**Kick-off: low-cost wired computer mouse**

We need a small wired computer mouse with two keys and a scroll wheel that can also be pressed. It is for office buyers who replace mice by the box, and for computer makers who pack one with each machine. We plan on 300,000 a year. This is a cheap product: where two solutions work equally well, the cheaper one wins.

**Use**
- It sits on a dry indoor desk and is used all day by either hand. Protection against liquids is not needed.
- It must track on ordinary desk surfaces at 600 counts an inch or more, without regular cleaning.
- A key clicks at 0.5 to 1.2 N wherever the finger rests on it, within 1 mm of travel at its tip.
- The wheel turns without end in both directions, with at least 18 steps a turn that can be felt. It stands at least 2 mm proud of the surface around it and clicks at 1 to 3 N.

**Size and mass**
- At most 110 mm long, including anything that stands out where the cable leaves, 65 mm wide and 40 mm high.
- At most 60 g without cable and plug.

**Rough handling**
- A press of 30 N anywhere on the top does no damage.
- A tug of 20 N on the cable, in any direction, neither frees the cable nor opens the case.

**Connection**
- USB-A plug, 5 V supply, at most 100 mA.
- The cable reaches at least 1.3 m.

**Looks**
- A pearl white top with a metallic accent, and no fastener visible from above.

The choice of processes and suppliers is open. Please come back with a layout, the pieces and their processes, and a verdict on each target above, including any that you miss.

**Design reasoning**

**What fingers, palms and tugs ask for**

The light loads shape this product more than the heavy ones. A key must answer to about 1 N over its whole length, so its lever matters. The heavy cases are 30 N on the palm or on a key, and 20 N on the cable, where an upward tug tries to lift the nose open. At 300,000 a year and a low price, I want few pieces, moulds without slides, and bought parts for everything that switches or senses.

Below, x runs back from the nose, y runs across and z runs up from the desk, all in mm.

**Tracking sets the floor and the board**

A 20 mm ball would fit under the 40 mm height limit, but it needs two rollers with their own encoders and carries dirt inside. I choose a bought optical sensor of 800 counts an inch with the USB controller in the same chip.

The optics then fix the heights. The die lies at z 9.3 and the lens's middle at 4.65, halfway, so the desk is imaged 1:1. That needs a focal length of about 4.65 / 2 = 2.3. The base carries the lens's flange at z 2.4. The sensor stands on the lens, with its conical nose in a cup that leaves 0.03 a side.

The board lies on two front posts and, through the sensor, on the lens. Its rear posts are 0.25 lower, so they do not lift the sensor off. A post of the top shell bends a leaf on the LED clip by 0.4, which presses the stack together with about 1.6 N. Nothing is adjusted.

**Keys that hinge out of sight**

The cheapest keys are tongues cut out of the top shell, hinged at their visible rear edge near x 39. With a 0.75 N switch at x 19.5, a finger 8 mm before that edge would need 0.75 × 19.5 / 8 = 1.8 N. A longer body doesn't help, because the edge moves back with the hinge. Separate keys on pins mean more pieces to make and align.

So both keys form one plate, whose tongue runs on under the palm cover. Each key hangs on a leaf 12 wide and 1.1 thick, centred at x 55, which is 35.5 behind the switch. The leaf's stiffness is about 2200 × 1.33 / 6 = 490 N·mm/rad. At the click, 0.4 down, it adds 490 × 0.4 / 35.5 = 5.5 N·mm to the switch's 0.75 × 35.5 = 26.6. The total of 32 N·mm means 0.6 N at the tip, 0.9 N over the switch and nearly 2 N on the rear edge. That is better than the visible hinge, but not good enough everywhere.

At the end of its stroke the key's nose has dropped about 0.9 × 54 / 37 = 1.3, which is the whole gap over the base's rim. Behind its outer 0.3 the rim therefore lies 0.6 lower. A channel in each key runs on a rib of the top shell with 0.2 a side, so the key cannot reach the strip, 0.6 away. The same rib's frame stops the key 0.4 above rest. For hard presses, a post under each key lands on the board after 0.8.

**One wheel, two motions**

A sprung cradle for wheel and encoder would give a clean vertical click, but it adds a moving piece and a spring. Instead the axle tilts. One end is a hexagon in the bore of a bought 24-step encoder. The other lies in a slotted post of the base and rests on a third switch. The finger presses 8.3 from the pivot and the switch sits 17.3 from it, so the click takes 0.75 × 17.3 / 8.3 = 1.6 N before friction.

The wheel is 21 across and 6.5 wide, and dips into a cut-out in the board. Its hub is acetal, which runs well in the post. The TPE tyre does not bond to acetal, so it is moulded around a rib on the hub and through 12 holes in it.

**A case that closes from below**

The base is a tub and the top shell a cover, both ABS with 1.6 walls, meeting at a stepped seam. A front screw on the centreline would need a well 8.6 across, where only about 2 is free between the cable's collar and the board. It would cut into the board and add an operation. So the nose is held by two sprung hooks on the base, over a toe of the top shell, and one screw from below holds the tail.

The hooks' barbs are 0.8 deep. Their ramps draw the toe down, and a square ledge of 0.3 at each tip keeps an upward tug from sliding it out. Snapping in strains a hook by about 1.5 × 1.2 × 0.8 / 8² = 2.2%, acceptable for a joint that is rarely opened.

The metallic accent is a separate strip, so no piece needs masking for two colours. Its three pegs pass through the top shell, and the two rear ones also through the keys' tongue. Melting their ends fastens strip, shell and key plate together, with nothing to see from above.

**The cable's collar**

A soft TPU sleeve is moulded on the cable. Its neck drops into a notch in the nose and its collar bears on the inside of the wall over about 17 mm². At 20 N that is 1.2 N/mm². The toe closes the pocket from above.

**Moulds, paint and bought parts**

Base, top shell, key plate, strip, hub, lens and LED clip are injection moulded. Tyre and sleeve are moulded over hub and cable. Windows in the floor let the mould form the hooks' barbs without slides. Most posts under the painted faces are crosses of 0.9 ribs, so they leave little sink. Top shell and key plate are sprayed pearl, the strip silver. The lens is clear polycarbonate, and the clip black ABS to keep stray light from the sensor. The board is FR4, drilled and routed.

Bought: three microswitches, encoder, sensor, 5 mm red LED, one 2.2 × 9.5 tapping screw, four PTFE feet and the 1.5 m cable with its plug.

**Order of assembly**

1. Solder the components and the cable's cores to the board, and stake the clip over the LED.
2. Slide the wheel's hexagon into the encoder.
3. Fit key plate and strip to the top shell and stake the pegs.
4. Lay the lens in the base, seat the cable's collar, then lower the board onto its pegs.
5. Press the top into the hooks, drive the screw and stick on the feet.

**Check against the brief**

- Size: met. 98 long with the sleeve, 55 wide, 34 high.
- Mass: estimated at 42 g; to be weighed.
- Tracking: 800 counts an inch by the sensor's rating, with no ball to clean; focus and desk surfaces to be tested.
- Key force: **missed** on roughly the last 10 mm, where it climbs from 1.2 to nearly 2 N. Before release, the keys of the model below must be shortened to end at x 27 instead of 39, so that the click takes about 32 / (55 - 27) = 1.14 N at their rear edge. That leaves the fingers less key, and the room for the tongue and the hard-press posts under the longer palm cover has to be worked out. A switch only 0.05 N stiffer than rated would pass 1.2 N there, so the order must cap the switches at (1.2 × 28 - 5.5) / 35.5 = 0.79 N, or the edge must come further forward. The new edge is to be tested with the stiffest switches of a delivery.
- Key travel: 0.4 × 54 / 35.5 = 0.6 at the tip for a stiff key, and an estimated 0.85 with its bending; to be tested.
- Wheel: met for steps (24, endless) and height (about 2.9 proud, measured square to the sloping strip). Click force is 1.6 N by the sum; friction to be tested.
- 30 N press: to be tested, above all on the keys, since part of that load reaches the lens through the board. On the wheel, about 30 × 10.5 / 18.8 = 17 N reaches the axle's hexagon, only 1.7 across; its stress has still to be worked out.
- 20 N on the cable: the collar carries it along the cable. Straight up, its leverage brings the hooks near their estimated limit of 35 N. There is no reserve, so the hooks, now 2.6 wide, and the toe must be made wider; to be tested. Tugs sideways and down are not yet worked out.
- Supply: met. 0.2 W / 5 V = 40 mA.
- Plug and cable: met. USB-A, 1.5 m.
- Either hand: met. Body and keys are symmetrical. Life in all-day use is to be tested.
- Looks: met. Pearl top, silver strip, screw underneath.
- Cost: not costed.

Two moulding weaknesses remain. The base's wall grows to 2.4 under the seam's lip, which may sink, and the low edges of strip, recess and keys have no draft. Before the moulds are cut, the lip must be broken into short tabs with a 1.6 wall between them, and those edges need draft.

design.py (build123d, millimetres) builds the pieces and their assembly, and ends with product, the parts list, where each made piece names the folder of its shop programs. Its other words: bodies: what moves as one, the first standing still; joins: how the copies of a body hold; joints: a tree, each at 0 in the pose drawn; holds_by: the pair that keeps a setting, or hand, or load; flexible: thin and springy; stops: copies that meet at the end of a range; followers: pushed along until they touch; cables: drawn only; order: each copy with the way it comes from, and how far; show: about six seconds of the product at work; set: formed after fitting; limbs: a latch, tab or flap that bends as part of its piece; yearly: how many are made in a year; spec: the ratings, loads, sizes and flows of such a product; turn: leaves its place by turning.

FILE: design.py
"""Compact wired optical wheel mouse. The nose is at x = 0, the left key at -y."""
import math
from functools import cache

from build123d import *


# Body: the outline at the seam as x, half width, fullness of the shoulder, and how far the base tucks in at the desk
RIM = [(0, 0, 5, 1.5), (1, 10.5, 5, 2), (4, 18, 5.2, 2.5), (10, 23.5, 5.6, 3.5), (20, 26.5, 6.1, 4), (32, 27.5, 6.4, 4.5), (44, 27.5, 6.2, 4.5),
       (56, 27, 5.4, 4), (68, 25.5, 4.4, 3.5), (78, 22, 3.7, 3.5), (85, 17, 3.5, 4), (89, 9, 3.7, 5), (90, 0, 3.8, 5.5)]
SEAM = [(-3, 7.2), (15, 12), (32, 18), (47, 21.8), (62, 19), (76, 13), (93, 8)]  # x, height of the seam
CROWN = [(0, 14), (12, 20.4), (25, 26.7), (40, 31.9), (55, 33.7), (72, 31), (90, 25.5)]  # x, height of the back
PEAK_X = 54  # highest point of the back
CAMBER = [(0, 57), (45, 68), (90, 80)]  # x, radius across the back
LEAN = 1  # the top leans in from the seam
SOLE = 0.3  # underside over the desk
WALL = 1.6
FLOOR = SOLE + WALL
DRAFT, ROOT = 0.6, 0.4  # ROOT: radius of inside corners
SLOPE = math.tan(math.radians(DRAFT))
SEAM_GAP = 0.1  # each side of the seam
PLAY, RUN, SLACK = 0.15, 0.2, 0.25  # clearance each side of a fit, of a guide, and at a shoulder
GATE_X, GATE_D, DIMPLE_D, DIMPLE_H = 28.5, 2.4, 6, 1  # the sprue is clipped in a dimple of the sole
LIP_IN, LIP_T, LIP_H = 1.3, 0.95, 1.1  # stepped lip behind the keys

# Centre strip and keys
STRIP_ENDS = [(10.2, 6.1, 4), (77.5, 5.1, 6)]  # front and rear: centre, radius, flare of the sides in degrees
STRIP_PROUD, RECESS, STRIP_EDGE = 0.3, 1.2, 0.5
BED_T = 1.5  # floor of the strip's recess
SLOT_X, SLOT_L, SLOT_W = 18.6, 16, 7.8  # wheel slot
GAP, GAP_EDGE = 0.3, 0.3  # half of the gaps round the keys and the strip; radius of their edges
KEY_BACK, KEY_R = 39.2, 65  # the arc that parts the keys from the palm
KEY_LIFT = 1.2  # the keys' edge over the seam
LAND, RIM_DROP = 0.3, 0.6  # under the keys the rim falls away behind its outer edge
TONGUE_Z, TONGUE_T, LEAF_T = 22.6, 2, 1.1
LEAF_X, LEAF_L, LEAF_Y, LEAF_W = 55, 8, 14, 12
BAR_L, TAIL_W, TAIL_END = 8, 10, 73  # the tongue's cross bar and tail
BAR_X = LEAF_X + (LEAF_L + BAR_L) / 2
PILOT_Y, PILOT_HOLE = 13, 3.6  # cross pins that square the key plate
FIN, FIN_H, POST_W = 0.9, 2, 3.4  # thin ribs, their height under the tongue, and their span in a cross post
SPINE_X, SPINE_T, RIB = 8.6, 1.9, 1.2  # frame under the strip
KEEL_X, KEEL_Y, KEEL_L, KEEL_H = 24, 5.35, 26.5, 2.2  # ribs that tie the spine to the palm
LUG_X, LUG_L, LUG_Y, LUG_W, LUG_T = 13.2, 4.6, 3.8, 4.2, 1.4  # each key's channel round a keel of the spine: side guide and upper stop
LUG_GAP = 0.4  # the keys rest on their switches, this far under the stop
LUG_DEPTH = RECESS + SPINE_T + LUG_GAP
HEEL_X, HEEL_Y, HEEL_GAP = 32.6, 10, 0.8  # posts that land on the board before a hard press overstrains the leaves
TOE_X, TOE_W, TOE_T = 4.4, 8.5, 2  # the frame's toe, under the base's hooks
HOOK_X, HOOK_L, HOOK_T, BARB = 6.9, 2.6, 1.2, 0.8
LEDGE = 0.3  # square catch at each barb's tip, which keeps the nose shut when the cable is pulled upward
BARB_SLOPE, HOOK_SET = 40, 0.2  # the ramps behind the ledges draw the toe down; how far the toe spreads each hook
PEG_D, PEG_HOLE, HEAD_D, HEAD_T = 1.8, 2, 3.2, 0.8  # heat stakes
PEG_TAIL = HEAD_T * (HEAD_D / PEG_D) ** 2  # what melts into a head
SCREW_X, SCREW_Z, WELL_D, BOSS_D = 77, 15, 5.6, 4.8

# Board and what stands on it
BOARD_Z, BOARD_T = 5.9, 1.6
BOARD_TOP = BOARD_Z + BOARD_T
BARB_Z = BOARD_TOP + TOE_T + (BARB - LEDGE - HOOK_SET) * math.tan(math.radians(BARB_SLOPE))
BOARD_X0, BOARD_X1, BOARD_W = 8.6, 72, 39
BOARD_PEGS = [(x, s * y) for x, y in ((12.5, 15.5), (67, 13)) for s in (-1, 1)]
BOARD_CLAMPS = [(HEEL_X, -4.5), (HEEL_X, 4.5)]
STAKES = [(6.6, BOARD_TOP), (62, TONGUE_Z), (70, TONGUE_Z)]  # x, height of the seat
SWITCH_L, SWITCH_W, SWITCH_H, SWITCH_FREE = 12.8, 5.8, 6.5, 7.4  # subminiature microswitch
SWITCH_OFF, SWITCH_PINS, SWITCH_TRAVEL = 1.5, (-5.08, 0, 5.08), SWITCH_FREE - SWITCH_H  # it clicks after 0.4 and ends flush
KEY_X, KEY_Y = 19.5, 15.5  # where the keys press their switches
OPTIC_X, LENS_Z = 47, 2.4  # optical axis; the lens's reference plane over the desk
FLANGE_X, FLANGE_L, FLANGE_W, FLANGE_T, HOOD_W = 4, 22, 14, 1.2, 7
LENS_GATE_W = 3  # edge gate at the flange's rear end
PRISM_X0, PRISM_X1 = 7, 11  # behind the optical axis
SENSOR_X, SENSOR_L, SENSOR_W, DIE_Z = 43.5, 17, 9.2, 1.8  # DIE_Z: its lead frame and die over the board
NOSE_D, NOSE_TIP, NOSE_H, STOP_D = 4.4, 3.4, 1.6, 0.8  # the sensor's nose, which centres the lens and carries the aperture stop
LENS_R, LENS_T, DECK_T = 2.2, 2, 1.1  # focal length 2.3
LENS_MID = (BOARD_TOP + DIE_Z) / 2  # halfway, so that the desk is imaged 1:1 on the die
SENSOR_PINS = [(s * (k - 4) * 1.778, -s * 6.35) for s in (1, -1) for k in range(9)]
LED_X, LED_Z, LED_BEND, LED_PINS = 68, 2.9, 1.8, (-1.27, 1.27)  # back of its flange, axis over the board
CLIP_X0, CLIP_X1, CLIP_W, CLIP_H, CLIP_T = 52.6, 68.6, 8.4, 7.2, 1.1
SPRING_X, SPRING_SET = 41.5, 0.4  # where and how far the top shell bends the clip's leaf, which clamps sensor, lens and base together
CLIP_PEGS = [(63, -5.8), (63, 5.8)]
WIRE_PADS = [(x, -17) for x in (41, 39, 37, 35, 33)]  # 5 V, D-, D+, ground, screen
GLIDE_L, GLIDE_W, GLIDE_T = 15, 5, 0.5
GLIDES = [Location((x, s * y, 0), s * turn) for x, y, turn in ((14.5, 16.5, 20), (74.5, 15, -30)) for s in (-1, 1)]  # along the sole's corners

# Wheel
WHEEL_X, WHEEL_Z, WHEEL_R, WHEEL_W = 21.5, 16.5, 10.5, 6.5
HUB_R, TREAD_R = 6.2, WHEEL_R - WHEEL_W / 2  # the hub's rim; centre of the tread's round
LOCK_R, LOCK_T = 8.6, 1.4  # rib round the hub, buried in the tyre
LOCK_HOLES, LOCK_HOLE_D, LOCK_PITCH_R = 12, 1.2, 7  # TPE doesn't bond to acetal: the tyre runs through these holes in the rib
AXLE_D, AXLE_END, THRUST_R = 3.2, 10.5, 2.2  # THRUST_R: the shoulder that runs on the guide
HEX_AF, HEX_IN, HEX_LAND = 1.73, 2.6, 0.8  # hexagonal bore of a mouse encoder; how far the axle enters it, and how far at full size
ENCODER_Y, ENCODER_T, ENCODER_R = 7, 5.1, 4
ENCODER_PINS, ENCODER_LUGS = [(x, 4) for x in (-2.5, 0, 2.5)], [(-5.4, 2), (5.4, 2)]
GUIDE_Y, GUIDE_L, GUIDE_T, GUIDE_DROP, MIDDLE_Y = -4.7, 9, 1.3, 1.1, -9  # GUIDE_DROP: the slot's floor under the axle
PIVOT_Y = ENCODER_Y + HEX_IN / 2
CLICK = math.degrees(SWITCH_TRAVEL / (PIVOT_Y + AXLE_END))  # the axle's tilt when it lands on its switch
SWITCHES = [(KEY_X, -KEY_Y), (KEY_X, KEY_Y), (WHEEL_X, MIDDLE_Y)]  # plungers: left, right, middle

# Cable
CABLE_D, CABLE_Z, CABLE_IN, CABLE_OUT = 2.6, 4.4, 7.2, -8.5
RELIEF_L, RELIEF_ROOT, RELIEF_TIP = 8.2, 5.8, 4.5
RELIEF_SLOTS, RELIEF_SLOT_W = (-1.8, -3.5, -5.2, -6.9), 0.9
NECK_W, NOSE_T, COLLAR_W, COLLAR_END = 4.2, 2.6, 7.2, 6.4
PLUG_AT = (-40, -62, 4)

UP = (Align.CENTER, Align.CENTER, Align.MIN)
DOWN = (Align.CENTER, Align.CENTER, Align.MAX)


def profile(rows):
    """A size as a smooth function of x."""
    line = Edge.make_spline(rows, parameters=[x for x, z in rows]).geom_adaptor()
    return lambda x: line.Value(x).Y()


seam, crown, camber = profile(SEAM), profile(CROWN), profile(CAMBER)


def rim(k, inset):
    """Point k of the outline, moved inward."""
    ahead, behind = (Vector(RIM[i][:2]) for i in (min(k + 1, len(RIM) - 1), max(k - 1, 0)))
    along = (ahead - behind).normalized() if RIM[k][1] else Vector(0, -1 if k else 1)
    return Vector(RIM[k][:2]) + Vector(along.Y, -along.X) * inset


def ring(half):
    """A closed curve through points of the right half and their mirror images."""
    points = [*half, *(Vector(p.X, -p.Y, p.Z) for p in half[-2:0:-1])]
    return Wire([Edge.make_spline(points, periodic=True, parameters=list(range(len(points) + 1)))])


def skin(rows, z):
    """A solid lofted through rings, and carried on straight from the first to the height z."""
    rings, end = [ring(row) for row in rows], ring([Vector(p.X, p.Y, z) for p in rows[0]])
    return Solid(Shell([*Shell.make_loft(rings).faces(), *Shell.make_loft([rings[0], end], ruled=True).faces(), Face(rings[-1]), Face(end)]))


@cache
def dome(inset=0):
    """The top's form, from the seam over the shoulder to the peak."""
    def point(k, angle):
        x, _, full, _ = RIM[k]
        c, s = math.cos(math.radians(angle)), math.sin(math.radians(angle))
        out, up = (v / (c**full + s**full) ** (1 / full) for v in (c, s))
        p = Vector(PEAK_X, 0) * (1 - out) + rim(k, inset + LEAN * up) * out
        roof = crown(p.X) - p.Y**2 / (2 * camber(p.X)) - inset
        return Vector(p.X, p.Y, (seam(x) - 0.5) * (1 - up) + roof * up if angle < 85 else crown(PEAK_X) - inset)

    return skin([[point(k, a) for k in range(len(RIM))] for a in (0, 10, 20, 29, 37, 45, 53, 61, 69, 77, 84, 89)], -5)


@cache
def tub(inset=0, ledge=0):
    """The base's form, from the seam round the bilge to the sole; ledge thickens the wall under the lip."""
    def point(k, angle, last=math.radians(80)):
        x, _, _, tuck = RIM[k]
        down, turn = math.sin(math.radians(angle)) / math.sin(last), (1 - math.cos(math.radians(angle))) / (1 - math.cos(last))
        drop = (seam(x) + 0.5 - SOLE - inset) * down
        return rim(k, inset + drop / 20 + tuck * turn + ledge * (1 - down) * (x > WHEEL_X)) + Vector(0, 0, seam(x) + 0.5 - drop)

    return skin([[point(k, a) for k in range(len(RIM))] for a in (0, 14, 28, 42, 55, 68, 80)], 45)


def below(lift):
    """All that lies under the seam, lifted by so much."""
    with BuildPart() as block:
        with BuildSketch(Plane.XZ):
            with BuildLine():
                line = Edge.make_spline([(x, z + lift) for x, z in SEAM], parameters=[x for x, z in SEAM])
                add(line)
                Polyline(line @ 1, (130, (line @ 1).Y), (130, -30), (-40, -30), (-40, (line @ 0).Y), line @ 0)
            make_face()
        extrude(amount=60, both=True)
    return block.part


def column(outline):
    """An outline drawn up through the whole height."""
    return Solid.extrude(Pos(0, 0, -2) * outline, (0, 0, 44))


def plan(inset):
    return column(Face(ring([rim(k, inset) for k in range(len(RIM))])))


def band(grow):
    """The strip's outline."""
    (x0, r0, a0), (x1, r1, a1) = STRIP_ENDS
    with BuildSketch() as outline:
        with BuildLine():
            front, rear = CenterArc((x0, 0), r0 + grow, 270 - a0, 2 * a0 - 180), CenterArc((x1, 0), r1 + grow, 90 - a1, 2 * a1 - 180)
            Spline(front @ 1, rear @ 0, tangents=(front % 1, rear % 0))
            Spline(rear @ 1, front @ 0, tangents=(rear % 1, front % 0))
        make_face()
    return column(outline.face())


def key_zone(grow):
    """All that lies before the gap behind the keys; the gap opens upward with the draft."""
    flare = math.copysign(22 * SLOPE, grow)
    return Pos(KEY_BACK - KEY_R, 0, -2) * Solid.make_cone(KEY_R + grow - flare, KEY_R + grow + flare, 44)


def sunk(depth):
    return Pos(0, 0, -depth) * dome()


def gap_edges(part, count):
    """The edges along the gaps, of the part's largest curved faces."""
    backs = part.faces().filter_by(GeomType.BSPLINE).sort_by(SortBy.AREA)[-count:]
    return [e for e in backs.edges() if (e @ 0.5).Z > seam((e @ 0.5).X) + KEY_LIFT + 0.5 and abs((e @ 0.5).Y) > 0.01]


def cross_post(x, y, z):
    """A post of two crossed ribs, from z up past the shell."""
    with BuildPart() as post:
        with BuildSketch(Plane.XY.offset(z)):
            with Locations((x, y)):
                Rectangle(POST_W, FIN)
                Rectangle(FIN, POST_W)
        extrude(amount=35 - z, taper=-DRAFT)
    return post.part


def stake_pin(x, z, d=PEG_D, tail=0, length=12):
    """A heat stake's peg from its seat upward, or the hole for it."""
    return Pos(x, 0, z - tail) * Solid.make_cone(d / 2 - tail * SLOPE, d / 2 + length * SLOPE, length + tail)


def hook_windows():
    """Openings in the floor, through which the mould forms the barbs' ramps and ledges, and a blade frees them."""
    with BuildPart() as windows:
        with BuildSketch(Plane.XY.offset(BARB_Z + 0.5)):
            with Locations(*[(HOOK_X, s * (TOE_W / 2 + PLAY - 0.6)) for s in (-1, 1)]):
                Rectangle(HOOK_L + 0.2, 1.2)
        extrude(amount=-12, taper=-DRAFT)
        with BuildSketch(Plane.YZ.offset(HOOK_X)):
            ramp, fall = TOE_W / 2 - BARB + LEDGE, 2 * math.tan(math.radians(BARB_SLOPE))
            Polygon((-ramp, BARB_Z), (-ramp - 2, BARB_Z - fall), (-ramp - 2, -3), (ramp + 2, -3), (ramp + 2, BARB_Z - fall), (ramp, BARB_Z), align=None)
        extrude(amount=HOOK_L, both=True, mode=Mode.INTERSECT)
    return windows.part


@cache
def key_room():
    """What the keys' edges sink into at the end of a click."""
    rims = [seam(x) - SEAM_GAP for x, *_ in RIM]
    rows = [[rim(k, LAND - 1) + Vector(0, 0, z + 1) for k, z in enumerate(rims)], [rim(k, LAND + z - BOARD_Z) + Vector(0, 0, BOARD_Z) for k, z in enumerate(rims)]]
    return (skin(rows, 45) & key_zone(-GAP)) - below(-SEAM_GAP - RIM_DROP)


def notch(x):
    """The seat of the strain relief's neck, out to x."""
    r = NECK_W / 2 + 0.05
    with BuildPart() as bar:
        with BuildSketch(Plane.YZ.offset(x)):
            with Locations((0, CABLE_Z)):
                Circle(r)
                Polygon((-r, 0), (r, 0), (r + 6 * SLOPE, 6), (-r - 6 * SLOPE, 6), align=None)
        extrude(amount=NOSE_T + PLAY - x)
    return bar.part


def screw_well():
    return Pos(SCREW_X, 0, -1) * Solid.make_cone(WELL_D / 2 + 0.25, WELL_D / 2, SCREW_Z - 0.5)


def make_base():
    with BuildPart() as base:
        add(tub())
        add(tub(WALL, LIP_IN + LIP_T + PLAY - WALL), mode=Mode.SUBTRACT)
        add(below(-SEAM_GAP) - key_room(), mode=Mode.INTERSECT)
        add((plan(LIP_IN) - plan(LIP_IN + LIP_T) - key_zone(1.5) & below(LIP_H)) - below(-0.7))  # lip
        for x, y in BOARD_PEGS + BOARD_CLAMPS:  # the board lies on the two front posts and, by its sensor, on the lens; the others are lower and only catch an overload
            with Locations((x, y, FLOOR - 0.5)):
                Cone(1.6, 1.5, BOARD_Z - FLOOR + 0.5 - SLACK * (x > WHEEL_X), align=UP)
        with Locations((SCREW_X, 0, FLOOR - 0.5)):
            Cone(WELL_D / 2 + 1.5, WELL_D / 2 + 1.25, SCREW_Z - FLOOR + 0.5, align=UP)
        with BuildSketch(Plane.XY.offset(FLOOR - 0.5)):  # snap hooks
            with Locations(*[(HOOK_X, s * (TOE_W + PLAY + HOOK_T - BARB) / 2) for s in (-1, 1)]):
                Rectangle(HOOK_L, PLAY + HOOK_T + BARB + 0.2)
        extrude(amount=BARB_Z + 2.4 - FLOOR, taper=DRAFT)
        chamfer(base.edges(Select.LAST).filter_by(Axis.Y).group_by(Axis.Z)[-1].group_by(Axis.X)[0], 0.7)  # room for the keys' noses
        roots = base.edges().filter_by_position(Axis.Z, FLOOR - 0.1, FLOOR + 0.1)
        fillet(roots.filter_by(GeomType.CIRCLE) + roots.filter_by(Axis.X).filter_by(lambda e: abs(e.center().Y) > TOE_W / 2), ROOT)
        with Locations(*[(x, y, BOARD_Z - SLACK) for x, y in BOARD_PEGS]):
            Cone(PEG_HOLE / 2 - PLAY, PEG_HOLE / 4, 4.2, align=UP)  # pegs, which pilot the board before the axle enters its guide
        with Locations((GATE_X, 0, SOLE)):  # gate dimple
            Cone(DIMPLE_D / 2 + WALL, DIMPLE_D / 2, WALL + DIMPLE_H, align=UP)
            Cone(DIMPLE_D / 2, DIMPLE_D / 2 - DIMPLE_H / 2, DIMPLE_H, align=UP, mode=Mode.SUBTRACT)
            Cone(GATE_D / 2 - 0.03, GATE_D / 2, DIMPLE_H, align=UP)  # the stub at its longest
        with BuildSketch(Plane.XY.offset(FLOOR)):  # lens seat
            with Locations((OPTIC_X + FLANGE_X, 0)):
                RectangleRounded(FLANGE_L + 2.4, FLANGE_W + 2.4, 2)
        extrude(amount=LENS_Z + 1 - FLOOR)
        with BuildSketch(Plane.XY.offset(LENS_Z)):
            with Locations((OPTIC_X + FLANGE_X, 0)):
                RectangleRounded(FLANGE_L + 2 * PLAY, FLANGE_W + 2 * PLAY, 1)
        extrude(amount=2, mode=Mode.SUBTRACT)
        with Locations((OPTIC_X + FLANGE_X + FLANGE_L / 2, 0, FLOOR)):  # gap in the seat's rim for the stub of the lens's gate
            Box(2, LENS_GATE_W + 2, 2, align=(Align.MIN, Align.CENTER, Align.MIN), mode=Mode.SUBTRACT)
        with BuildSketch():  # optical window
            with Locations((OPTIC_X + 3.5, 0)):
                SlotOverall(13, 5.6)
        extrude(amount=LENS_Z, mode=Mode.SUBTRACT)
        with BuildSketch(Plane.XY.offset(FLOOR)):  # axle guide
            with Locations((WHEEL_X, GUIDE_Y)):
                Rectangle(GUIDE_L, GUIDE_T + 0.2)
        extrude(amount=WHEEL_Z + 2 - FLOOR, taper=DRAFT)
        with Locations((WHEEL_X, GUIDE_Y, WHEEL_Z - AXLE_D / 2 - GUIDE_DROP)):
            Box(AXLE_D + 2 * PLAY, 3, 6, align=UP, mode=Mode.SUBTRACT)
        chamfer(base.edges(Select.LAST).filter_by(Axis.Y).group_by(Axis.Z)[-1], 0.7)  # lead-in
        add(screw_well(), mode=Mode.SUBTRACT)
        with Locations((SCREW_X, 0, SCREW_Z)):
            Cylinder(1.25, 4, mode=Mode.SUBTRACT)
        with BuildSketch(Plane.XY.offset(FLOOR + 0.5)):  # flat seat for the strain relief's collar
            with Locations((NOSE_T - 0.65, 0)):
                Rectangle(1.3, COLLAR_W + 1)
        extrude(amount=BOARD_TOP - FLOOR - 0.5 - RIM_DROP, taper=DRAFT)
        with BuildSketch(Plane.XY.offset(FLOOR + PLAY)):  # the collar's pocket in the bilge, open upward
            with Locations((NOSE_T, 0)):
                Rectangle(COLLAR_END - NOSE_T + 0.2, COLLAR_W + 2 * PLAY, align=(Align.MIN, Align.CENTER))
        extrude(amount=BOARD_TOP - FLOOR - PLAY, taper=-DRAFT, mode=Mode.SUBTRACT)
        add([notch(-1), hook_windows()], mode=Mode.SUBTRACT)
        with BuildSketch(Plane.YZ.offset(HOOK_X)):  # the hooks' lead-in, 30 degrees
            with Locations((0, BARB_Z + 0.2)):
                Trapezoid(TOE_W - 2 * BARB + 2, 1.8, 60, rotation=180, align=(Align.CENTER, Align.MAX))
        extrude(amount=HOOK_L, both=True, mode=Mode.SUBTRACT)
        with BuildSketch():  # recesses for the glides
            with Locations(*GLIDES):
                SlotOverall(GLIDE_L + 2 * RUN, GLIDE_W + 2 * RUN)
        extrude(amount=GLIDE_T, mode=Mode.SUBTRACT)
    return base.part

def make_top_shell():
    tongue_top = TONGUE_Z + TONGUE_T
    with BuildPart() as inside:
        with BuildSketch(Plane.XY.offset(WHEEL_Z + 3)):  # keels
            with Locations(*[(KEEL_X, s * KEEL_Y) for s in (-1, 1)]):
                Rectangle(KEEL_L, RIB, align=(Align.MIN, Align.CENTER))
        extrude(amount=15, taper=-DRAFT)
        with BuildSketch(Plane.XY.offset(WHEEL_Z - 4)):  # short keels, which guide the keys
            with Locations(*[(LUG_X, s * KEEL_Y) for s in (-1, 1)]):
                Rectangle(LUG_L, FIN)
        extrude(amount=8, taper=-DRAFT)
        add(sunk(RECESS + SPINE_T + KEEL_H), mode=Mode.SUBTRACT)
        add([cross_post(x, y, BOARD_TOP) for x, y in BOARD_CLAMPS])
        add(cross_post(SPRING_X, 0, BOARD_TOP + CLIP_H + CLIP_T / 2 - SPRING_SET))  # presses the LED clip's leaf
        add([cross_post(BAR_X, s * PILOT_Y, TONGUE_Z - 0.5) for s in (-1, 1)])  # pilots of the key plate
        with Locations(*[(x, 0, tongue_top) for x, z in STAKES[1:]]):
            Cone(2.1, 2.25, 9, align=UP)  # seats of the key plate's tongue
        with Locations((SCREW_X, 0, SCREW_Z)):
            Cone(BOSS_D / 2, BOSS_D / 2 + 0.2, 15, align=UP)
        with BuildSketch(Plane.XY.offset(tongue_top)):  # seats of the tongue's cross bar
            with Locations(*[(BAR_X, s * (PILOT_Y + 4)) for s in (-1, 1)]):
                Rectangle(BAR_L - 1, FIN)
        extrude(amount=9, taper=-DRAFT)
        with BuildSketch(Plane.XY.offset(WHEEL_Z + AXLE_D / 2 + SLACK)):  # keeps the axle in its guide
            with Locations((WHEEL_X, GUIDE_Y)):
                Rectangle(AXLE_D - 0.6, RIB)
        extrude(amount=9, taper=-DRAFT)
        for x, z, wide in ((SPINE_X - 0.25, BOARD_TOP, TOE_W - 0.2), (SPINE_X, BOARD_TOP + 12, TOE_W + 0.1)):  # leg from the spine down to the toe
            with BuildSketch(Plane.XY.offset(z)):
                with Locations((x, 0)):
                    Rectangle(WALL, wide, align=(Align.MIN, Align.CENTER))
        loft()
        add(sunk((RECESS + WALL) / 2), mode=Mode.INTERSECT)
    with BuildPart() as shell:
        add(dome())
        add(dome(WALL) - (band(1.6) - sunk(RECESS + BED_T)) - ((band(0) & key_zone(8)) - sunk(RECESS + SPINE_T)), mode=Mode.SUBTRACT)
        add([below(SEAM_GAP), plan(LIP_IN - PLAY) & below(LIP_H)], mode=Mode.SUBTRACT)  # rebate that bears on the lip
        add(key_zone(GAP) - band(-GAP).split(Plane.YZ.offset(SPINE_X)), mode=Mode.SUBTRACT)  # leaves the spine
        add(band(GAP) - sunk(RECESS), mode=Mode.SUBTRACT)
        fillet(gap_edges(shell, 1), GAP_EDGE)
        with BuildSketch():  # wheel opening
            with Locations((20, 0)):
                RectangleRounded(19.2, SLOT_W, 2)
        extrude(amount=35, mode=Mode.SUBTRACT)
        add(inside.part)
        with BuildSketch(Plane.XY.offset(BOARD_TOP)):  # toe: holds the strain relief and the board down
            Polygon((TOE_X, -2), (TOE_X + 1.2, -TOE_W / 2), (SPINE_X + 0.7, -TOE_W / 2), (SPINE_X + 0.7, TOE_W / 2), (TOE_X + 1.2, TOE_W / 2), (TOE_X, 2), align=None)
        extrude(amount=TOE_T)
        add([stake_pin(x, z, PEG_HOLE) for x, z in STAKES], mode=Mode.SUBTRACT)
        with Locations((SCREW_X, 0, SCREW_Z)):
            Cone(0.88, 0.88 - 9 * SLOPE, 9, align=UP, mode=Mode.SUBTRACT)  # pilot hole
    return shell.part


def make_key_plate():
    root = LEAF_X + LEAF_L / 2
    with BuildPart() as inside:
        with Locations((KEY_BACK - 2, 0, TONGUE_Z)):
            Box(12, 60, 9, align=UP)  # rear wall of each key, from the strip to the flank
        add([key_zone(-GAP - WALL), band(GAP + 0.1)], mode=Mode.SUBTRACT)
        add([cross_post(x, y, BOARD_TOP + SWITCH_FREE) for x, y in SWITCHES[:2]])  # plungers
        add([cross_post(HEEL_X, s * HEEL_Y, BOARD_TOP + HEEL_GAP) for s in (-1, 1)])
        with BuildSketch(Plane.XY.offset(WHEEL_Z - 7)):  # lugs
            with Locations(*[(LUG_X, s * (LUG_Y + LUG_W / 2)) for s in (-1, 1)]):
                Rectangle(LUG_L, LUG_W)
        add(extrude(amount=15, taper=-DRAFT, mode=Mode.PRIVATE) - sunk(LUG_DEPTH + KEEL_H + LUG_T))
        add(sunk(WALL / 2), mode=Mode.INTERSECT)
    with BuildPart() as ribs:  # stiffen each key from its plunger to its leaf
        with BuildSketch(Plane.XY.offset(TONGUE_Z - FIN_H)):
            with Locations(*SWITCHES[:2]):
                Rectangle(LEAF_X - LEAF_L / 2 - KEY_X, FIN, align=(Align.MIN, Align.CENTER))
        extrude(amount=10, taper=-DRAFT)
        add(sunk(WALL / 2), mode=Mode.INTERSECT)
        add(Pos(LEAF_X, 0, TONGUE_Z + TONGUE_T / 2) * Solid.make_cylinder(30, 20) - key_zone(-GAP - WALL / 2), mode=Mode.SUBTRACT)
    with BuildPart() as plate:
        add(dome())
        add([dome(WALL), below(KEY_LIFT)], mode=Mode.SUBTRACT)
        add(inside.part)
        add(key_zone(-GAP), mode=Mode.INTERSECT)
        add(band(GAP) - sunk(LUG_DEPTH), mode=Mode.SUBTRACT)
        with BuildSketch(Plane.XY.offset(WHEEL_Z - 4)):  # the lugs' channels
            with Locations(*[(LUG_X, s * KEEL_Y) for s in (-1, 1)]):
                Rectangle(LUG_L + 1, FIN + 2 * RUN)
        add(extrude(amount=8, taper=-DRAFT, mode=Mode.PRIVATE) - sunk(LUG_DEPTH + KEEL_H), mode=Mode.SUBTRACT)
        Box(20, 2 * GAP + 0.2, 60, mode=Mode.SUBTRACT)  # parts the two keys
        fillet(gap_edges(plate, 2), GAP_EDGE)
        with Locations(Location((WHEEL_X, ENCODER_Y + ENCODER_T - 1, WHEEL_Z), (90, 0, 0))):  # room over the encoder
            Cylinder(ENCODER_R + 1.15, 3, mode=Mode.SUBTRACT)
        with BuildSketch(Plane.XY.offset(TONGUE_Z)) as tongue:
            with Locations(*[(root, s * LEAF_Y) for s in (-1, 1)]):
                Rectangle(30, LEAF_W, align=(Align.MAX, Align.CENTER))
            with Locations((BAR_X, 0)):
                Rectangle(BAR_L, 2 * LEAF_Y + LEAF_W)
                Rectangle(TAIL_END - BAR_X, TAIL_W, align=(Align.MIN, Align.CENTER))
            fillet(tongue.vertices().filter_by_position(Axis.X, root - 1, TAIL_END + 1).filter_by(lambda v: v.X > root + 1 or abs(v.Y) < LEAF_Y), 2.5)
            with Locations((KEY_BACK - KEY_R, 0)):
                Circle(KEY_R - GAP - WALL / 2, mode=Mode.SUBTRACT)
            with Locations(*[(x, 0) for x, z in STAKES[1:]]):
                Circle(PEG_HOLE / 2, mode=Mode.SUBTRACT)
            with Locations((BAR_X, -PILOT_Y), (BAR_X, PILOT_Y)):
                Circle(PILOT_HOLE / 2, mode=Mode.SUBTRACT)
        extrude(amount=TONGUE_T)
        fillet(plate.edges(Select.NEW).filter_by(lambda e: abs((e @ 0.5).Z - TONGUE_Z - TONGUE_T) < 0.01), WALL / 2)
        add(ribs.part)
        with BuildSketch(Plane.XZ.offset(-LEAF_Y), Plane.XZ.offset(LEAF_Y)):  # thins the leaves
            with Locations((LEAF_X, TONGUE_Z + LEAF_T)):
                Polygon((1.5 - LEAF_L / 2, 0), (LEAF_L / 2 - 1.5, 0), (LEAF_L / 2, TONGUE_T - LEAF_T), (-LEAF_L / 2, TONGUE_T - LEAF_T), align=None)
        extrude(amount=LEAF_W / 2 + 2, both=True, mode=Mode.SUBTRACT)
    return plate.part


def make_strip(staked=True):
    with BuildPart() as strip:
        add(sunk(-STRIP_PROUD) & band(-GAP))
        with BuildSketch():
            with Locations((SLOT_X, 0)):
                SlotOverall(SLOT_L, SLOT_W)
        extrude(amount=35, mode=Mode.SUBTRACT)
        back = max(strip.faces().filter_by(GeomType.BSPLINE), key=lambda f: f.area)
        fillet([e for e in back.edges() if abs((e @ 0.5).Y) > 0.01 and abs((e @ 0.5).X - PEAK_X) + abs((e @ 0.5).Y) > 3], STRIP_EDGE)
        add(sunk(RECESS), mode=Mode.SUBTRACT)
        with Locations((WHEEL_X, 0, WHEEL_Z)):
            Torus(TREAD_R, WHEEL_W / 2 + 0.5, rotation=(90, 0, -90), mode=Mode.SUBTRACT)  # room for the tyre
        for x, z in STAKES:
            add(stake_pin(x, z, tail=0 if staked else PEG_TAIL) & sunk(RECESS / 2))
        if staked:
            with Locations(*[(x, 0, z) for x, z in STAKES]):
                Cylinder(HEAD_D / 2, HEAD_T, align=DOWN)
    return strip.part


def make_hub():
    half, collar = WHEEL_W / 2, -GUIDE_Y - GUIDE_T / 2 - SLACK
    with BuildPart() as hub:
        with BuildSketch(Plane.XZ) as section:
            Polygon((0, -AXLE_END), (AXLE_D / 2, -AXLE_END), (AXLE_D / 2, -collar), (THRUST_R, -collar), (THRUST_R + 0.05, -0.7), (HUB_R - 1.25, -0.7), (HUB_R - 1.2, -half), (HUB_R, -half), (HUB_R + 0.05, 0),
                    (HUB_R, half), (HUB_R - 1.2, half), (HUB_R - 1.25, 0.7), (1.65, 0.7), (1.55, ENCODER_Y - PLAY), (0, ENCODER_Y - PLAY), align=None)
            fillet(section.vertices().filter_by(lambda v: 0.5 < abs(v.Y) < 1), ROOT)
        revolve(axis=Axis.Z)
        with BuildSketch():  # pierced rib that locks the tyre against turning, sliding and lifting
            Circle(LOCK_R)
            with PolarLocations(LOCK_PITCH_R, LOCK_HOLES, 180 / LOCK_HOLES):
                Circle(LOCK_HOLE_D / 2, mode=Mode.SUBTRACT)
        extrude(amount=LOCK_T / 2, both=True)
        with BuildSketch(Plane.XY.offset(ENCODER_Y - PLAY)):  # hexagon: a full-size land that drives, then tapered to enter and to tilt
            RegularPolygon(HEX_AF / 2 - 0.015, 6, major_radius=False)
        extrude(amount=PLAY + HEX_LAND)
        extrude(hub.faces().sort_by(Axis.Z)[-1], amount=HEX_IN - HEX_LAND, taper=3)
        chamfer(hub.edges().group_by(Axis.Z)[-1] + hub.edges().group_by(Axis.Z)[0], 0.2)
    return hub.part


def make_tyre():
    with BuildPart() as tyre:
        with BuildSketch(Plane.XZ):
            with Locations((TREAD_R - 1, 0)):
                SlotCenterToCenter(2, WHEEL_W)
            Rectangle(2 * HUB_R, 2 * WHEEL_W, mode=Mode.SUBTRACT)
        revolve(axis=Axis.Z)
        add(make_hub(), mode=Mode.SUBTRACT)
    return tyre.part


def make_lens():
    with BuildPart() as lens:
        with BuildSketch(Plane.XY.offset(LENS_Z)):
            with Locations((FLANGE_X, 0)):
                RectangleRounded(FLANGE_L, FLANGE_W, 1)
        extrude(amount=FLANGE_T)
        with BuildSketch(Plane.XY.offset(BOARD_TOP)):  # hood, which carries the sensor
            with Locations((3.5, 0)):
                Rectangle(15, HOOD_W)
        extrude(amount=LENS_Z + FLANGE_T - BOARD_TOP, taper=-1)
        with BuildSketch(Plane.XZ):  # light channel; it leaves the prism's exit face and second mirror
            Polygon((-2.8, LENS_Z), (12.2, LENS_Z), (12.2, BOARD_TOP), (PRISM_X1, BOARD_TOP), (8.1, 2.9), (7.7, 2.9), (6.4, 5.7),
                    (LENS_R, LENS_MID - DECK_T / 2), (-2.7, LENS_MID - DECK_T / 2), align=None)
        extrude(amount=HOOD_W / 2 - 1.2, both=True, mode=Mode.SUBTRACT)
        with BuildSketch(Plane.XZ):  # entry face and first mirror
            Polygon((PRISM_X0, BOARD_TOP), (PRISM_X1, BOARD_TOP), (PRISM_X1 - 0.1, 12.1), (PRISM_X1 - 0.4, 12.1), (PRISM_X0, 8.5), align=None)
        extrude(amount=HOOD_W / 2 - 1.2, both=True)
        with Locations((0, 0, BOARD_TOP - NOSE_H)):  # cup for the sensor's nose
            Cone(NOSE_TIP / 2 + 0.03, NOSE_D / 2 + 0.03, NOSE_H, align=UP, mode=Mode.SUBTRACT)
            Cylinder(NOSE_TIP / 2 + 0.03, BOARD_TOP - NOSE_H - LENS_MID - DECK_T / 2, align=DOWN, mode=Mode.SUBTRACT)
        upper, lower = (Pos(0, 0, LENS_MID + s * (LENS_R - LENS_T / 2)) * Solid.make_sphere(LENS_R) for s in (1, -1))
        add(upper & lower)  # biconvex imaging lens
    return lens.part


def make_led_clip(staked=True):
    with BuildPart() as clip:
        with BuildSketch():
            with Locations(((CLIP_X0 + CLIP_X1) / 2, 0)):
                Rectangle(CLIP_X1 - CLIP_X0, CLIP_W)
        extrude(amount=CLIP_H, taper=DRAFT)
        with BuildSketch():
            with Locations((CLIP_X0 + CLIP_T, 0)):
                Rectangle(20, CLIP_W - 2 * CLIP_T, align=(Align.MIN, Align.CENTER))
        extrude(amount=CLIP_H - CLIP_T, taper=DRAFT, mode=Mode.SUBTRACT)
        fillet(clip.edges().filter_by(Axis.X).filter_by_position(Axis.Z, CLIP_H - CLIP_T - 0.1, CLIP_H + 0.1), ROOT)
        with BuildSketch(Plane.XZ):  # leaf spring, with a ridge at its tip
            with Locations((SPRING_X, CLIP_H)):
                Circle(CLIP_T / 2)
                with Locations((-CLIP_T / 2, 0)):
                    Rectangle(CLIP_X0 - SPRING_X + CLIP_T, CLIP_T, align=(Align.MIN, Align.MAX))
        extrude(amount=CLIP_W / 2 - 0.5, both=True)
        with BuildSketch(Plane.YZ.offset(LED_X - 4)):  # saddle that aims the LED
            with Locations((0, LED_Z)):
                Rectangle(CLIP_W - 1, CLIP_H - LED_Z - 0.5, align=(Align.CENTER, Align.MIN))
                Circle(2.5 + PLAY, mode=Mode.SUBTRACT)
        extrude(amount=CLIP_T)
        with BuildSketch():  # ears
            with Locations((CLIP_PEGS[0][0], 0)):
                SlotCenterToCenter(2 * CLIP_PEGS[1][1], 4, rotation=90)
                Rectangle(5, CLIP_W - 1, mode=Mode.SUBTRACT)
        extrude(amount=CLIP_T)
        add([Pos(0, y) * stake_pin(x, -BOARD_T, tail=0 if staked else PEG_TAIL, length=BOARD_T) for x, y in CLIP_PEGS])
        if staked:
            with Locations(*[(x, y, -BOARD_T) for x, y in CLIP_PEGS]):
                Cylinder(HEAD_D / 2, HEAD_T, align=DOWN)
    return clip.part


def make_strain_relief():
    with BuildPart() as relief:
        with Locations(Location((-RELIEF_L / 2 - 0.05, 0, CABLE_Z), (0, 90, 0))):
            Cone(RELIEF_TIP / 2, RELIEF_ROOT / 2, RELIEF_L)
        fillet(relief.edges().filter_by(GeomType.CIRCLE), 0.4)
        for k, x in enumerate(RELIEF_SLOTS):  # pairs of round-bottomed slots, in turn on the two diagonals
            with BuildSketch(Plane((x, 0, CABLE_Z), x_dir=(1, 0, 0), z_dir=(0, 1, (-1) ** k))):
                with Locations(*[(0, s * (CABLE_D / 2 + 2)) for s in (-1, 1)]):
                    SlotOverall(3, RELIEF_SLOT_W, rotation=90)
            extrude(amount=4, both=True, mode=Mode.SUBTRACT)
        with BuildSketch(Plane.YZ.offset(-0.05)):  # neck
            with Locations((0, CABLE_Z)):
                Circle(NECK_W / 2)
                Rectangle(NECK_W, BOARD_TOP - CABLE_Z, align=(Align.CENTER, Align.MIN))
        extrude(amount=NOSE_T + 0.1)
        with Locations((NOSE_T + 0.05, 0, BOARD_TOP)):  # collar
            Box(COLLAR_END - NOSE_T, COLLAR_W, BOARD_TOP - FLOOR - PLAY, align=(Align.MIN, Align.CENTER, Align.MAX))
        with Locations((STAKES[0][0], 0, BOARD_TOP)):  # room for the front stake's head
            Cylinder(HEAD_D / 2 + SLACK, HEAD_T + PLAY, align=DOWN, mode=Mode.SUBTRACT)
        add([make_cable_end(), key_room()], mode=Mode.SUBTRACT)
    return relief.part


BOARD_HOLES = {  # reference: drill, places
    **{f"SW{k + 1}": (1.5, [(x + SWITCH_OFF + pin, y) for pin in SWITCH_PINS]) for k, (x, y) in enumerate(SWITCHES)},
    "SW4": (1.1, [(WHEEL_X + x, ENCODER_Y + y) for x, y in ENCODER_PINS]),
    "H1": (1.8, [(WHEEL_X + x, ENCODER_Y + y) for x, y in ENCODER_LUGS]),
    "U1": (0.8, [(SENSOR_X + x, y) for x, y in SENSOR_PINS]),
    "D1": (0.9, [(LED_X + LED_BEND, y) for y in LED_PINS]),
    "J1": (0.9, WIRE_PADS),
    "H2": (PEG_HOLE, BOARD_PEGS),
    "H3": (PEG_HOLE, CLIP_PEGS),
}


def board_outline():
    with BuildSketch() as outline:
        with Locations(((BOARD_X0 + BOARD_X1) / 2, 0)):
            RectangleRounded(BOARD_X1 - BOARD_X0, BOARD_W, 4)
        with Locations((WHEEL_X, -1)):  # for the wheel and its guide
            RectangleRounded(14, 9.8, 1, mode=Mode.SUBTRACT)
        with Locations((OPTIC_X + 3.6, 0)):  # for the lens
            RectangleRounded(16.4, HOOD_W + 1, 0.6, mode=Mode.SUBTRACT)
    return outline.sketch


def make_board():
    with BuildPart() as board:
        extrude(board_outline(), BOARD_T)
        for drill, places in BOARD_HOLES.values():
            with Locations(*places):
                Hole(drill / 2)
    return board.part


# Bought parts


def make_glide():
    with BuildPart() as glide:
        with BuildSketch():
            SlotOverall(GLIDE_L, GLIDE_W)
        extrude(amount=GLIDE_T)
    return glide.part


def make_switch_case():  # origin on the board, under the plunger
    with BuildPart() as case:
        with Locations((SWITCH_OFF, 0)):
            Box(SWITCH_L, SWITCH_W, SWITCH_H, align=UP)
        chamfer(case.edges().filter_by(Axis.Y), 0.4)
        with Locations((0, 0, SWITCH_H)):
            Cylinder(0.85, 2.2, align=DOWN, mode=Mode.SUBTRACT)
        with Locations(*[(SWITCH_OFF + x, 0) for x in SWITCH_PINS]):
            Box(0.5, 1.2, 3.5, align=DOWN)
    return case.part


def make_switch_plunger():
    with BuildPart() as plunger:
        with Locations((0, 0, SWITCH_FREE)):
            Cylinder(0.8, SWITCH_FREE - SWITCH_H + 2.2 - SWITCH_TRAVEL, align=DOWN)
        fillet(plunger.edges().group_by(Axis.Z)[-1], 0.3)
    return plunger.part


def make_encoder_body():
    high = WHEEL_Z - BOARD_TOP
    with BuildPart() as body:
        with BuildSketch(Plane.XZ):
            Rectangle(2 * ENCODER_R, high, align=(Align.CENTER, Align.MIN))
            with Locations((0, high)):
                Circle(ENCODER_R)
                Circle(1.9, mode=Mode.SUBTRACT)
        extrude(amount=-ENCODER_T)
        with Locations(Location((0, ENCODER_T / 2 - 1, high), (90, 0, 0))):
            Cylinder(3, 1.7, mode=Mode.SUBTRACT)  # room for the contact disc
        with Locations((0, ENCODER_LUGS[0][1])):
            Box(2 * ENCODER_LUGS[1][0] + 0.4, 3, 2, align=UP)
        with Locations(*ENCODER_LUGS):
            Box(0.4, 1.5, 3.2, align=DOWN)
        with Locations(*ENCODER_PINS):
            Box(0.8, 0.3, 3.2, align=DOWN)
    return body.part


def make_encoder_rotor():
    with BuildPart() as rotor:
        Cylinder(1.75, ENCODER_T - 1, align=UP)
        with Locations((0, 0, ENCODER_T / 2 - 1)):
            Cylinder(2.8, 1.4)
        with BuildSketch():
            RegularPolygon(HEX_AF / 2, 6, major_radius=False)
        extrude(amount=ENCODER_T, mode=Mode.SUBTRACT)
    return rotor.part


def make_sensor():
    with BuildPart() as chip:
        Box(SENSOR_L, SENSOR_W, 3.2, align=UP)
        with Locations((OPTIC_X - SENSOR_X, 0)):
            Cone(NOSE_TIP / 2, NOSE_D / 2, NOSE_H, align=DOWN)
        with Locations(*[(x, y, DIE_Z) for x, y in SENSOR_PINS]):
            Box(0.5, 0.25, 5, align=DOWN)
        with Locations(*[(x, 0, DIE_Z) for x, y in SENSOR_PINS if y > 0]):
            Box(0.5, 2 * SENSOR_PINS[-1][1], 0.25, align=DOWN)
        with Locations((OPTIC_X - SENSOR_X, 0, -NOSE_H)):  # aperture stop, and the dark room from it to the die
            Cone(STOP_D / 2, 1.3, NOSE_H + DIE_Z, align=UP, mode=Mode.SUBTRACT)
    return chip.part


def make_led():
    with BuildPart() as led:
        with BuildSketch(Plane.XY.offset(LED_Z)):
            with Locations((-6.1, 0)):
                Circle(2.5)
            Rectangle(6.1, 5, align=(Align.MAX, Align.CENTER))
            Rectangle(1, 2 * LED_Z, align=(Align.MAX, Align.CENTER))
            split(bisect_by=Plane.XZ)
        revolve(axis=Axis((0, 0, LED_Z), (1, 0, 0)))
        with Locations(*[(0, y, LED_Z + 0.25) for y in LED_PINS]):
            Box(LED_BEND, 0.5, 0.5, align=(Align.MIN, Align.CENTER, Align.MAX))
            with Locations((LED_BEND, 0)):
                Box(0.5, 0.5, LED_Z + 3.2, align=DOWN)
    return led.part


def make_screw():
    with BuildPart() as screw:
        with BuildSketch(Plane.XZ):
            Polygon((0, -9.5), (0.2, -9.5), (1.1, -7.75), (1.1, 0), (2.1, 0), (2.1, 1.05), (1.4, 1.8), (0, 1.8), align=None)
        revolve(axis=Axis.Z)
        with Locations((0, 0, 1.8)):
            Box(2.2, 0.5, 1, align=DOWN, mode=Mode.SUBTRACT)
            Box(0.5, 2.2, 1, align=DOWN, mode=Mode.SUBTRACT)
    return screw.part

def make_cable_end():
    with BuildPart() as cable:
        with Locations(Location((CABLE_OUT, 0, CABLE_Z), (0, 90, 0))):
            Cylinder(CABLE_D / 2, CABLE_IN - CABLE_OUT, align=UP)
    return cable.part


def make_plug_shell():  # USB-A: 12 x 4.5, standing out 12
    with BuildPart() as shell:
        with BuildSketch(Plane.YZ):
            RectangleRounded(12, 4.5, 0.5)
            Rectangle(11.4, 3.9, mode=Mode.SUBTRACT)
        extrude(amount=12)
        with Locations((5.8, -2.8), (5.8, 2.8)):
            Box(2.3, 2.3, 6, mode=Mode.SUBTRACT)
    return shell.part


def make_plug_grip():
    with BuildPart() as grip:
        with BuildSketch(Plane.YZ):
            RectangleRounded(16, 2 * PLUG_AT[2], 2.4)
        extrude(amount=-19)
        fillet(grip.edges().group_by(Axis.X)[0], 1)
        with Locations(Location((-19, 0, 0), (0, -90, 0))):
            Cone(2.8, 2, 9, align=UP)
        Box(3, 11.4, 3.9, align=(Align.MIN, Align.CENTER, Align.CENTER))
        Box(11.7, 11.4, 1.95, align=(Align.MIN, Align.CENTER, Align.MAX))  # tongue and its four contacts as one block
    return grip.part


if __name__ == "__main__":
    case, plunger, glide = make_switch_case(), make_switch_plunger(), make_glide()
    axle = Location((WHEEL_X, 0, WHEEL_Z), (-90, 0, 0))
    assembly = Compound(children=[
        Location((0, 0, 0)) * make_base(),  # Base-1
        Location((0, 0, 0)) * make_top_shell(),  # Top shell-1
        Location((0, 0, 0)) * make_key_plate(),  # Key plate-1
        Location((0, 0, 0)) * make_strip(),  # Centre strip-1
        axle * make_hub(),  # Wheel hub-1
        axle * make_tyre(),  # Tyre-1
        Location((OPTIC_X, 0, 0)) * make_lens(),  # Lens-1
        Location((0, 0, BOARD_Z)) * make_board(),  # Circuit board-1
        Location((0, 0, BOARD_TOP)) * make_led_clip(),  # LED clip-1
        Location((0, 0, 0)) * make_strain_relief(),  # Strain relief-1
        *[place * glide for place in GLIDES],  # Glide
        *[Location((x, y, BOARD_TOP)) * case for x, y in SWITCHES],  # Switch case
        *[Location((x, y, BOARD_TOP)) * plunger for x, y in SWITCHES],  # Switch plunger
        Location((WHEEL_X, ENCODER_Y, BOARD_TOP)) * make_encoder_body(),  # Encoder body-1
        axle * Location((0, 0, ENCODER_Y)) * make_encoder_rotor(),  # Encoder rotor-1
        Location((SENSOR_X, 0, BOARD_TOP)) * make_sensor(),  # Sensor-1
        Location((LED_X, 0, BOARD_TOP)) * make_led(),  # LED-1
        Location((SCREW_X, 0, SCREW_Z - 1.5), (180, 0, 0)) * make_screw(),  # Case screw-1
        Location((0, 0, 0)) * make_cable_end(),  # Cable end-1
        Location(PLUG_AT) * make_plug_grip(),  # USB plug grip-1
        Location(PLUG_AT) * make_plug_shell(),  # USB plug shell-1
    ])

KEY_TURN = math.degrees(SWITCH_TRAVEL / (LEAF_X - KEY_X + POST_W / 2))  # the key's plunger lands on the switch's case
KEY_RISE = math.degrees(LUG_GAP * math.cos(math.radians(32)) / (LEAF_X - LUG_X + LUG_L / 2))  # the lug meets the spine, which slopes 32 degrees
SWITCH = "mouse microswitch 12.8 x 5.8 x 6.5, 0.75 N, 30 V 0.1 A, PCB pins"
ENCODER = "mouse wheel encoder, 9 mm, 24 detents, 12 pulses, 5 V"
PLUG = "USB plug, USB-A, moulded on its cable"
SIDES = ("left", "right", "middle")
product = {
    "name": "Wired optical wheel mouse",
    "yearly": 300000,
    "pieces": {
        "Base": {"folder": "base", "material": "ABS", "finish": "#e4e3de plastic"},
        "Top shell": {"folder": "top_shell", "material": "ABS", "finish": "#eeeeee paint"},
        "Key plate": {"folder": "key_plate", "material": "ABS", "finish": "#eeeeee paint"},
        "Centre strip": {"folder": "centre_strip", "material": "ABS", "finish": "#bcbdc4 paint", "set": True},
        "Wheel hub": {"folder": "wheel_hub", "material": "acetal (POM)", "finish": "white plastic"},
        "Tyre": {"folder": "tyre", "material": "TPE", "finish": "#dcdbd8 plastic"},
        "Lens": {"folder": "lens", "material": "PC", "finish": "clear"},
        "Circuit board": {"folder": "circuit_board", "material": "FR4", "finish": "green plastic"},
        "LED clip": {"folder": "led_clip", "material": "ABS", "finish": "black plastic", "set": True, "flexible": True},
        "Strain relief": {"folder": "strain_relief", "material": "TPU", "finish": "#d6d5cf plastic"},
        "Glide": {"bought": "PTFE mouse skate 15 x 5 x 0.5, etched back, self-adhesive", "material": "PTFE", "finish": "light grey plastic", "grams": 0.08},
        "Switch case": {"bought": SWITCH, "material": "pbt", "finish": "black plastic", "grams": 0.5},
        "Switch plunger": {"bought": SWITCH, "material": "pbt", "finish": "red plastic", "grams": 0.01},
        "Encoder body": {"bought": ENCODER, "material": "zinc steel", "finish": "zinc steel", "grams": 0.8},
        "Encoder rotor": {"bought": ENCODER, "material": "pom", "finish": "black plastic", "grams": 0.08},
        "Sensor": {"bought": "optical mouse sensor with USB controller, 800 cpi, 18 pins, 5 V", "material": "epoxy", "finish": "black plastic", "grams": 1},
        "LED": {"bought": "red LED 5 mm, 2 V 30 mA, leads bent", "material": "epoxy", "finish": "red plastic", "grams": 0.3},
        "Case screw": {"bought": "TAPPING 2.2x9.5"},
        "Cable end": {"bought": "USB cable 2.6 mm, 4 cores and screen, 1.5 m", "material": "pvc", "finish": "#d6d5cf plastic", "grams": 0.2},  # only the end in the relief
        "USB plug grip": {"bought": PLUG, "material": "pvc", "finish": "#d6d5cf plastic", "grams": 5},
        "USB plug shell": {"bought": PLUG, "material": "stainless steel 304", "finish": "nickel", "grams": 0.9},
    },
    "bodies": {"frame": ["Base-1"], "wheel": ["Wheel hub-1", "Tyre-1", "Encoder rotor-1"], **{f"{side} plunger": [f"Switch plunger-{k}"] for k, side in enumerate(SIDES, 1)}},
    "joins": [
        ["Top shell-1", "Base-1", "snap"], ["Centre strip-1", "Top shell-1", "stake"], ["Centre strip-1", "Key plate-1", "stake"],
        ["Tyre-1", "Wheel hub-1", "overmould"], ["Strain relief-1", "Cable end-1", "overmould"], ["LED clip-1", "Circuit board-1", "stake"],
        *[[copy, "Circuit board-1", "solder"] for copy in ("Switch case-1", "Switch case-2", "Switch case-3", "Encoder body-1", "Sensor-1", "LED-1")],
        *[[f"Glide-{k}", "Base-1", "glue"] for k in range(1, len(GLIDES) + 1)],
    ],
    "joints": [
        {"name": "wheel", "type": "ball", "on": "frame", "moves": "wheel", "at": [WHEEL_X, PIVOT_Y, WHEEL_Z], "axis": [0, 1, 0],
         "range": {"tilt": [-0.7, 0.7], "lean": [-CLICK, 0], "turn": [-360, 360]}, "holds_by": ["Encoder rotor-1", "Encoder body-1"]},
        *[{"name": f"{side} switch", "type": "slide", "on": "frame", "moves": f"{side} plunger", "at": [x, y, BOARD_TOP + SWITCH_FREE], "axis": [0, 0, -1], "range": [0, SWITCH_TRAVEL]}
          for side, (x, y) in zip(SIDES, SWITCHES)],
    ],
    "limbs": [{"name": f"{side} key", "of": "Key plate-1", "box": [[-1, min(0, s * 30), 0], [LEAF_X, max(0, s * 30), 35]], "at": [LEAF_X, s * LEAF_Y, TONGUE_Z + LEAF_T / 2],
               "axis": [0, -1, 0], "range": [-KEY_RISE, KEY_TURN]} for side, s in zip(SIDES, (-1, 1))],
    "stops": [*[{"joint": f"{side} key", "at": turn, "between": [f"{side} key", copy]}
                for k, side in enumerate(SIDES[:2], 1) for turn, copy in ((-KEY_RISE, "Top shell-1"), (KEY_TURN, f"Switch case-{k}"))],
              {"joint": "wheel.lean", "at": -CLICK, "between": ["Wheel hub-1", "Switch case-3"]}],
    "followers": [{"joint": f"{side} switch", "between": [f"Switch plunger-{k}", by], "toward": -1}
                  for k, (side, by) in enumerate(zip(SIDES, ("left key", "right key", "Wheel hub-1")), 1)],
    "cables": [
        {"d": CABLE_D, "finish": "#d6d5cf plastic", "through": [  # drawn shorter than its 1.5 m
            ["frame", [CABLE_OUT, 0, CABLE_Z], [-1, 0, 0]], ["frame", [-16, -1, 3.6], [-1, -0.18, -0.1]], ["frame", [-38.5, -5, 2.2], [-1, -0.18, -0.05]], ["frame", [-59, -8.4, CABLE_D / 2], [-1, -0.2, 0]],
            ["frame", [-86, -36, CABLE_D / 2], [0, -1, 0]], ["frame", [PLUG_AT[0] - 28, *PLUG_AT[1:]], [1, 0, 0]]]},
        *[{"d": 0.7, "finish": f"{colour} plastic", "through": [  # tails of about 50 mm: along the floor outside the axle guide, round the board's edge, into it from above
            ["frame", [CABLE_IN, 0.45 * k, CABLE_Z], [1, -0.3, -0.3]], ["frame", [WHEEL_X, -12 + 0.8 * k, FLOOR + 1], [1, -0.2, 0]], ["frame", [x, -BOARD_W / 2, FLOOR + 1], [0, -1, 0.2]],
            ["frame", [x, y - 4.4, BOARD_TOP], [0, 0, 1]], ["frame", [x, y - 2.2, BOARD_TOP + 2.5], [0, 1, 0]], ["frame", [x, y, BOARD_TOP], [0, 0, -1]]]}
          for k, (x, y), colour in zip((2, 1, 0, -1, -2), WIRE_PADS, ("red", "white", "green", "black", "grey"))],
    ],
    "order": [
        # The tyre and the strain relief are moulded onto hub and cable, not pushed on
        {"group": "wheel", "steps": [{"put": ["Wheel hub-1"]}, {"put": ["Tyre-1"], "from": [0, -1, 0], "travel": 20}]},
        {"group": "cord", "steps": [{"put": ["Cable end-1"]}, {"put": ["Strain relief-1"], "from": [-1, 0, 0], "travel": 20}]},
        {"group": "board", "steps": [
            {"put": ["Circuit board-1"]},
            *[{"put": copies, "from": [0, 0, 1], "travel": 15} for copies in (
                *[[f"Switch case-{k}", f"Switch plunger-{k}"] for k in (1, 2, 3)], ["Encoder body-1", "Encoder rotor-1"], ["Sensor-1", "LED-1"], ["LED clip-1"])],
            {"put": ["@wheel"], "path": [[0, -HEX_IN - PLAY, 0], [0, 0, 25]]}]},
        {"group": "top", "steps": [{"put": ["Top shell-1"]}, {"put": ["Key plate-1"], "from": [0, 0, -1], "travel": 30}, {"put": ["Centre strip-1"], "from": [0, 0, 1], "travel": 30}]},
        {"put": ["Base-1"]},
        # The cores are soldered to the board first; their tails let cord and board be seated one after the other
        *[{"put": [what], "from": [0, 0, 1], "travel": 35} for what in ("Lens-1", "@cord", "@board", "@top")],
        {"put": ["Case screw-1"], "from": [0, 0, -1], "travel": 25},
        {"put": [f"Glide-{k}" for k in range(1, len(GLIDES) + 1)], "from": [0, 0, -1], "travel": 5},
        {"put": ["USB plug grip-1", "USB plug shell-1"], "from": [0, 0, 1], "travel": 10},  # the plug comes moulded on the cable
    ],
    "spec": {"size": [None, None, 34], "volts": 5, "watts": 0.2,
             "work": [{"drive": f"{side} key", "by": "finger", "out": f"{side} switch", "travel": SWITCH_TRAVEL - 0.05, "newtons": 0.75} for side in SIDES[:2]],
             "loads": [{"on": "Top shell-1", "newtons": 30, "way": [0, 0, -1], "at": [62, 12, 31.8]}, {"on": "Strain relief-1", "newtons": 20, "way": [-1, 0, 0], "at": [-1, 0, CABLE_Z]}]},
    "show": [{"light": True, "seconds": 0.5},
             *[{"move": {f"{side} key": turn}, "seconds": 0.4} for side in SIDES[:2] for turn in (KEY_TURN, 0)],
             {"move": {"wheel.turn": 360}, "seconds": 2}, {"move": {"wheel.turn": 0}, "seconds": 1.2},
             {"move": {"wheel.lean": -CLICK}, "seconds": 0.4}, {"move": {"wheel.lean": 0}, "seconds": 0.4}],
}
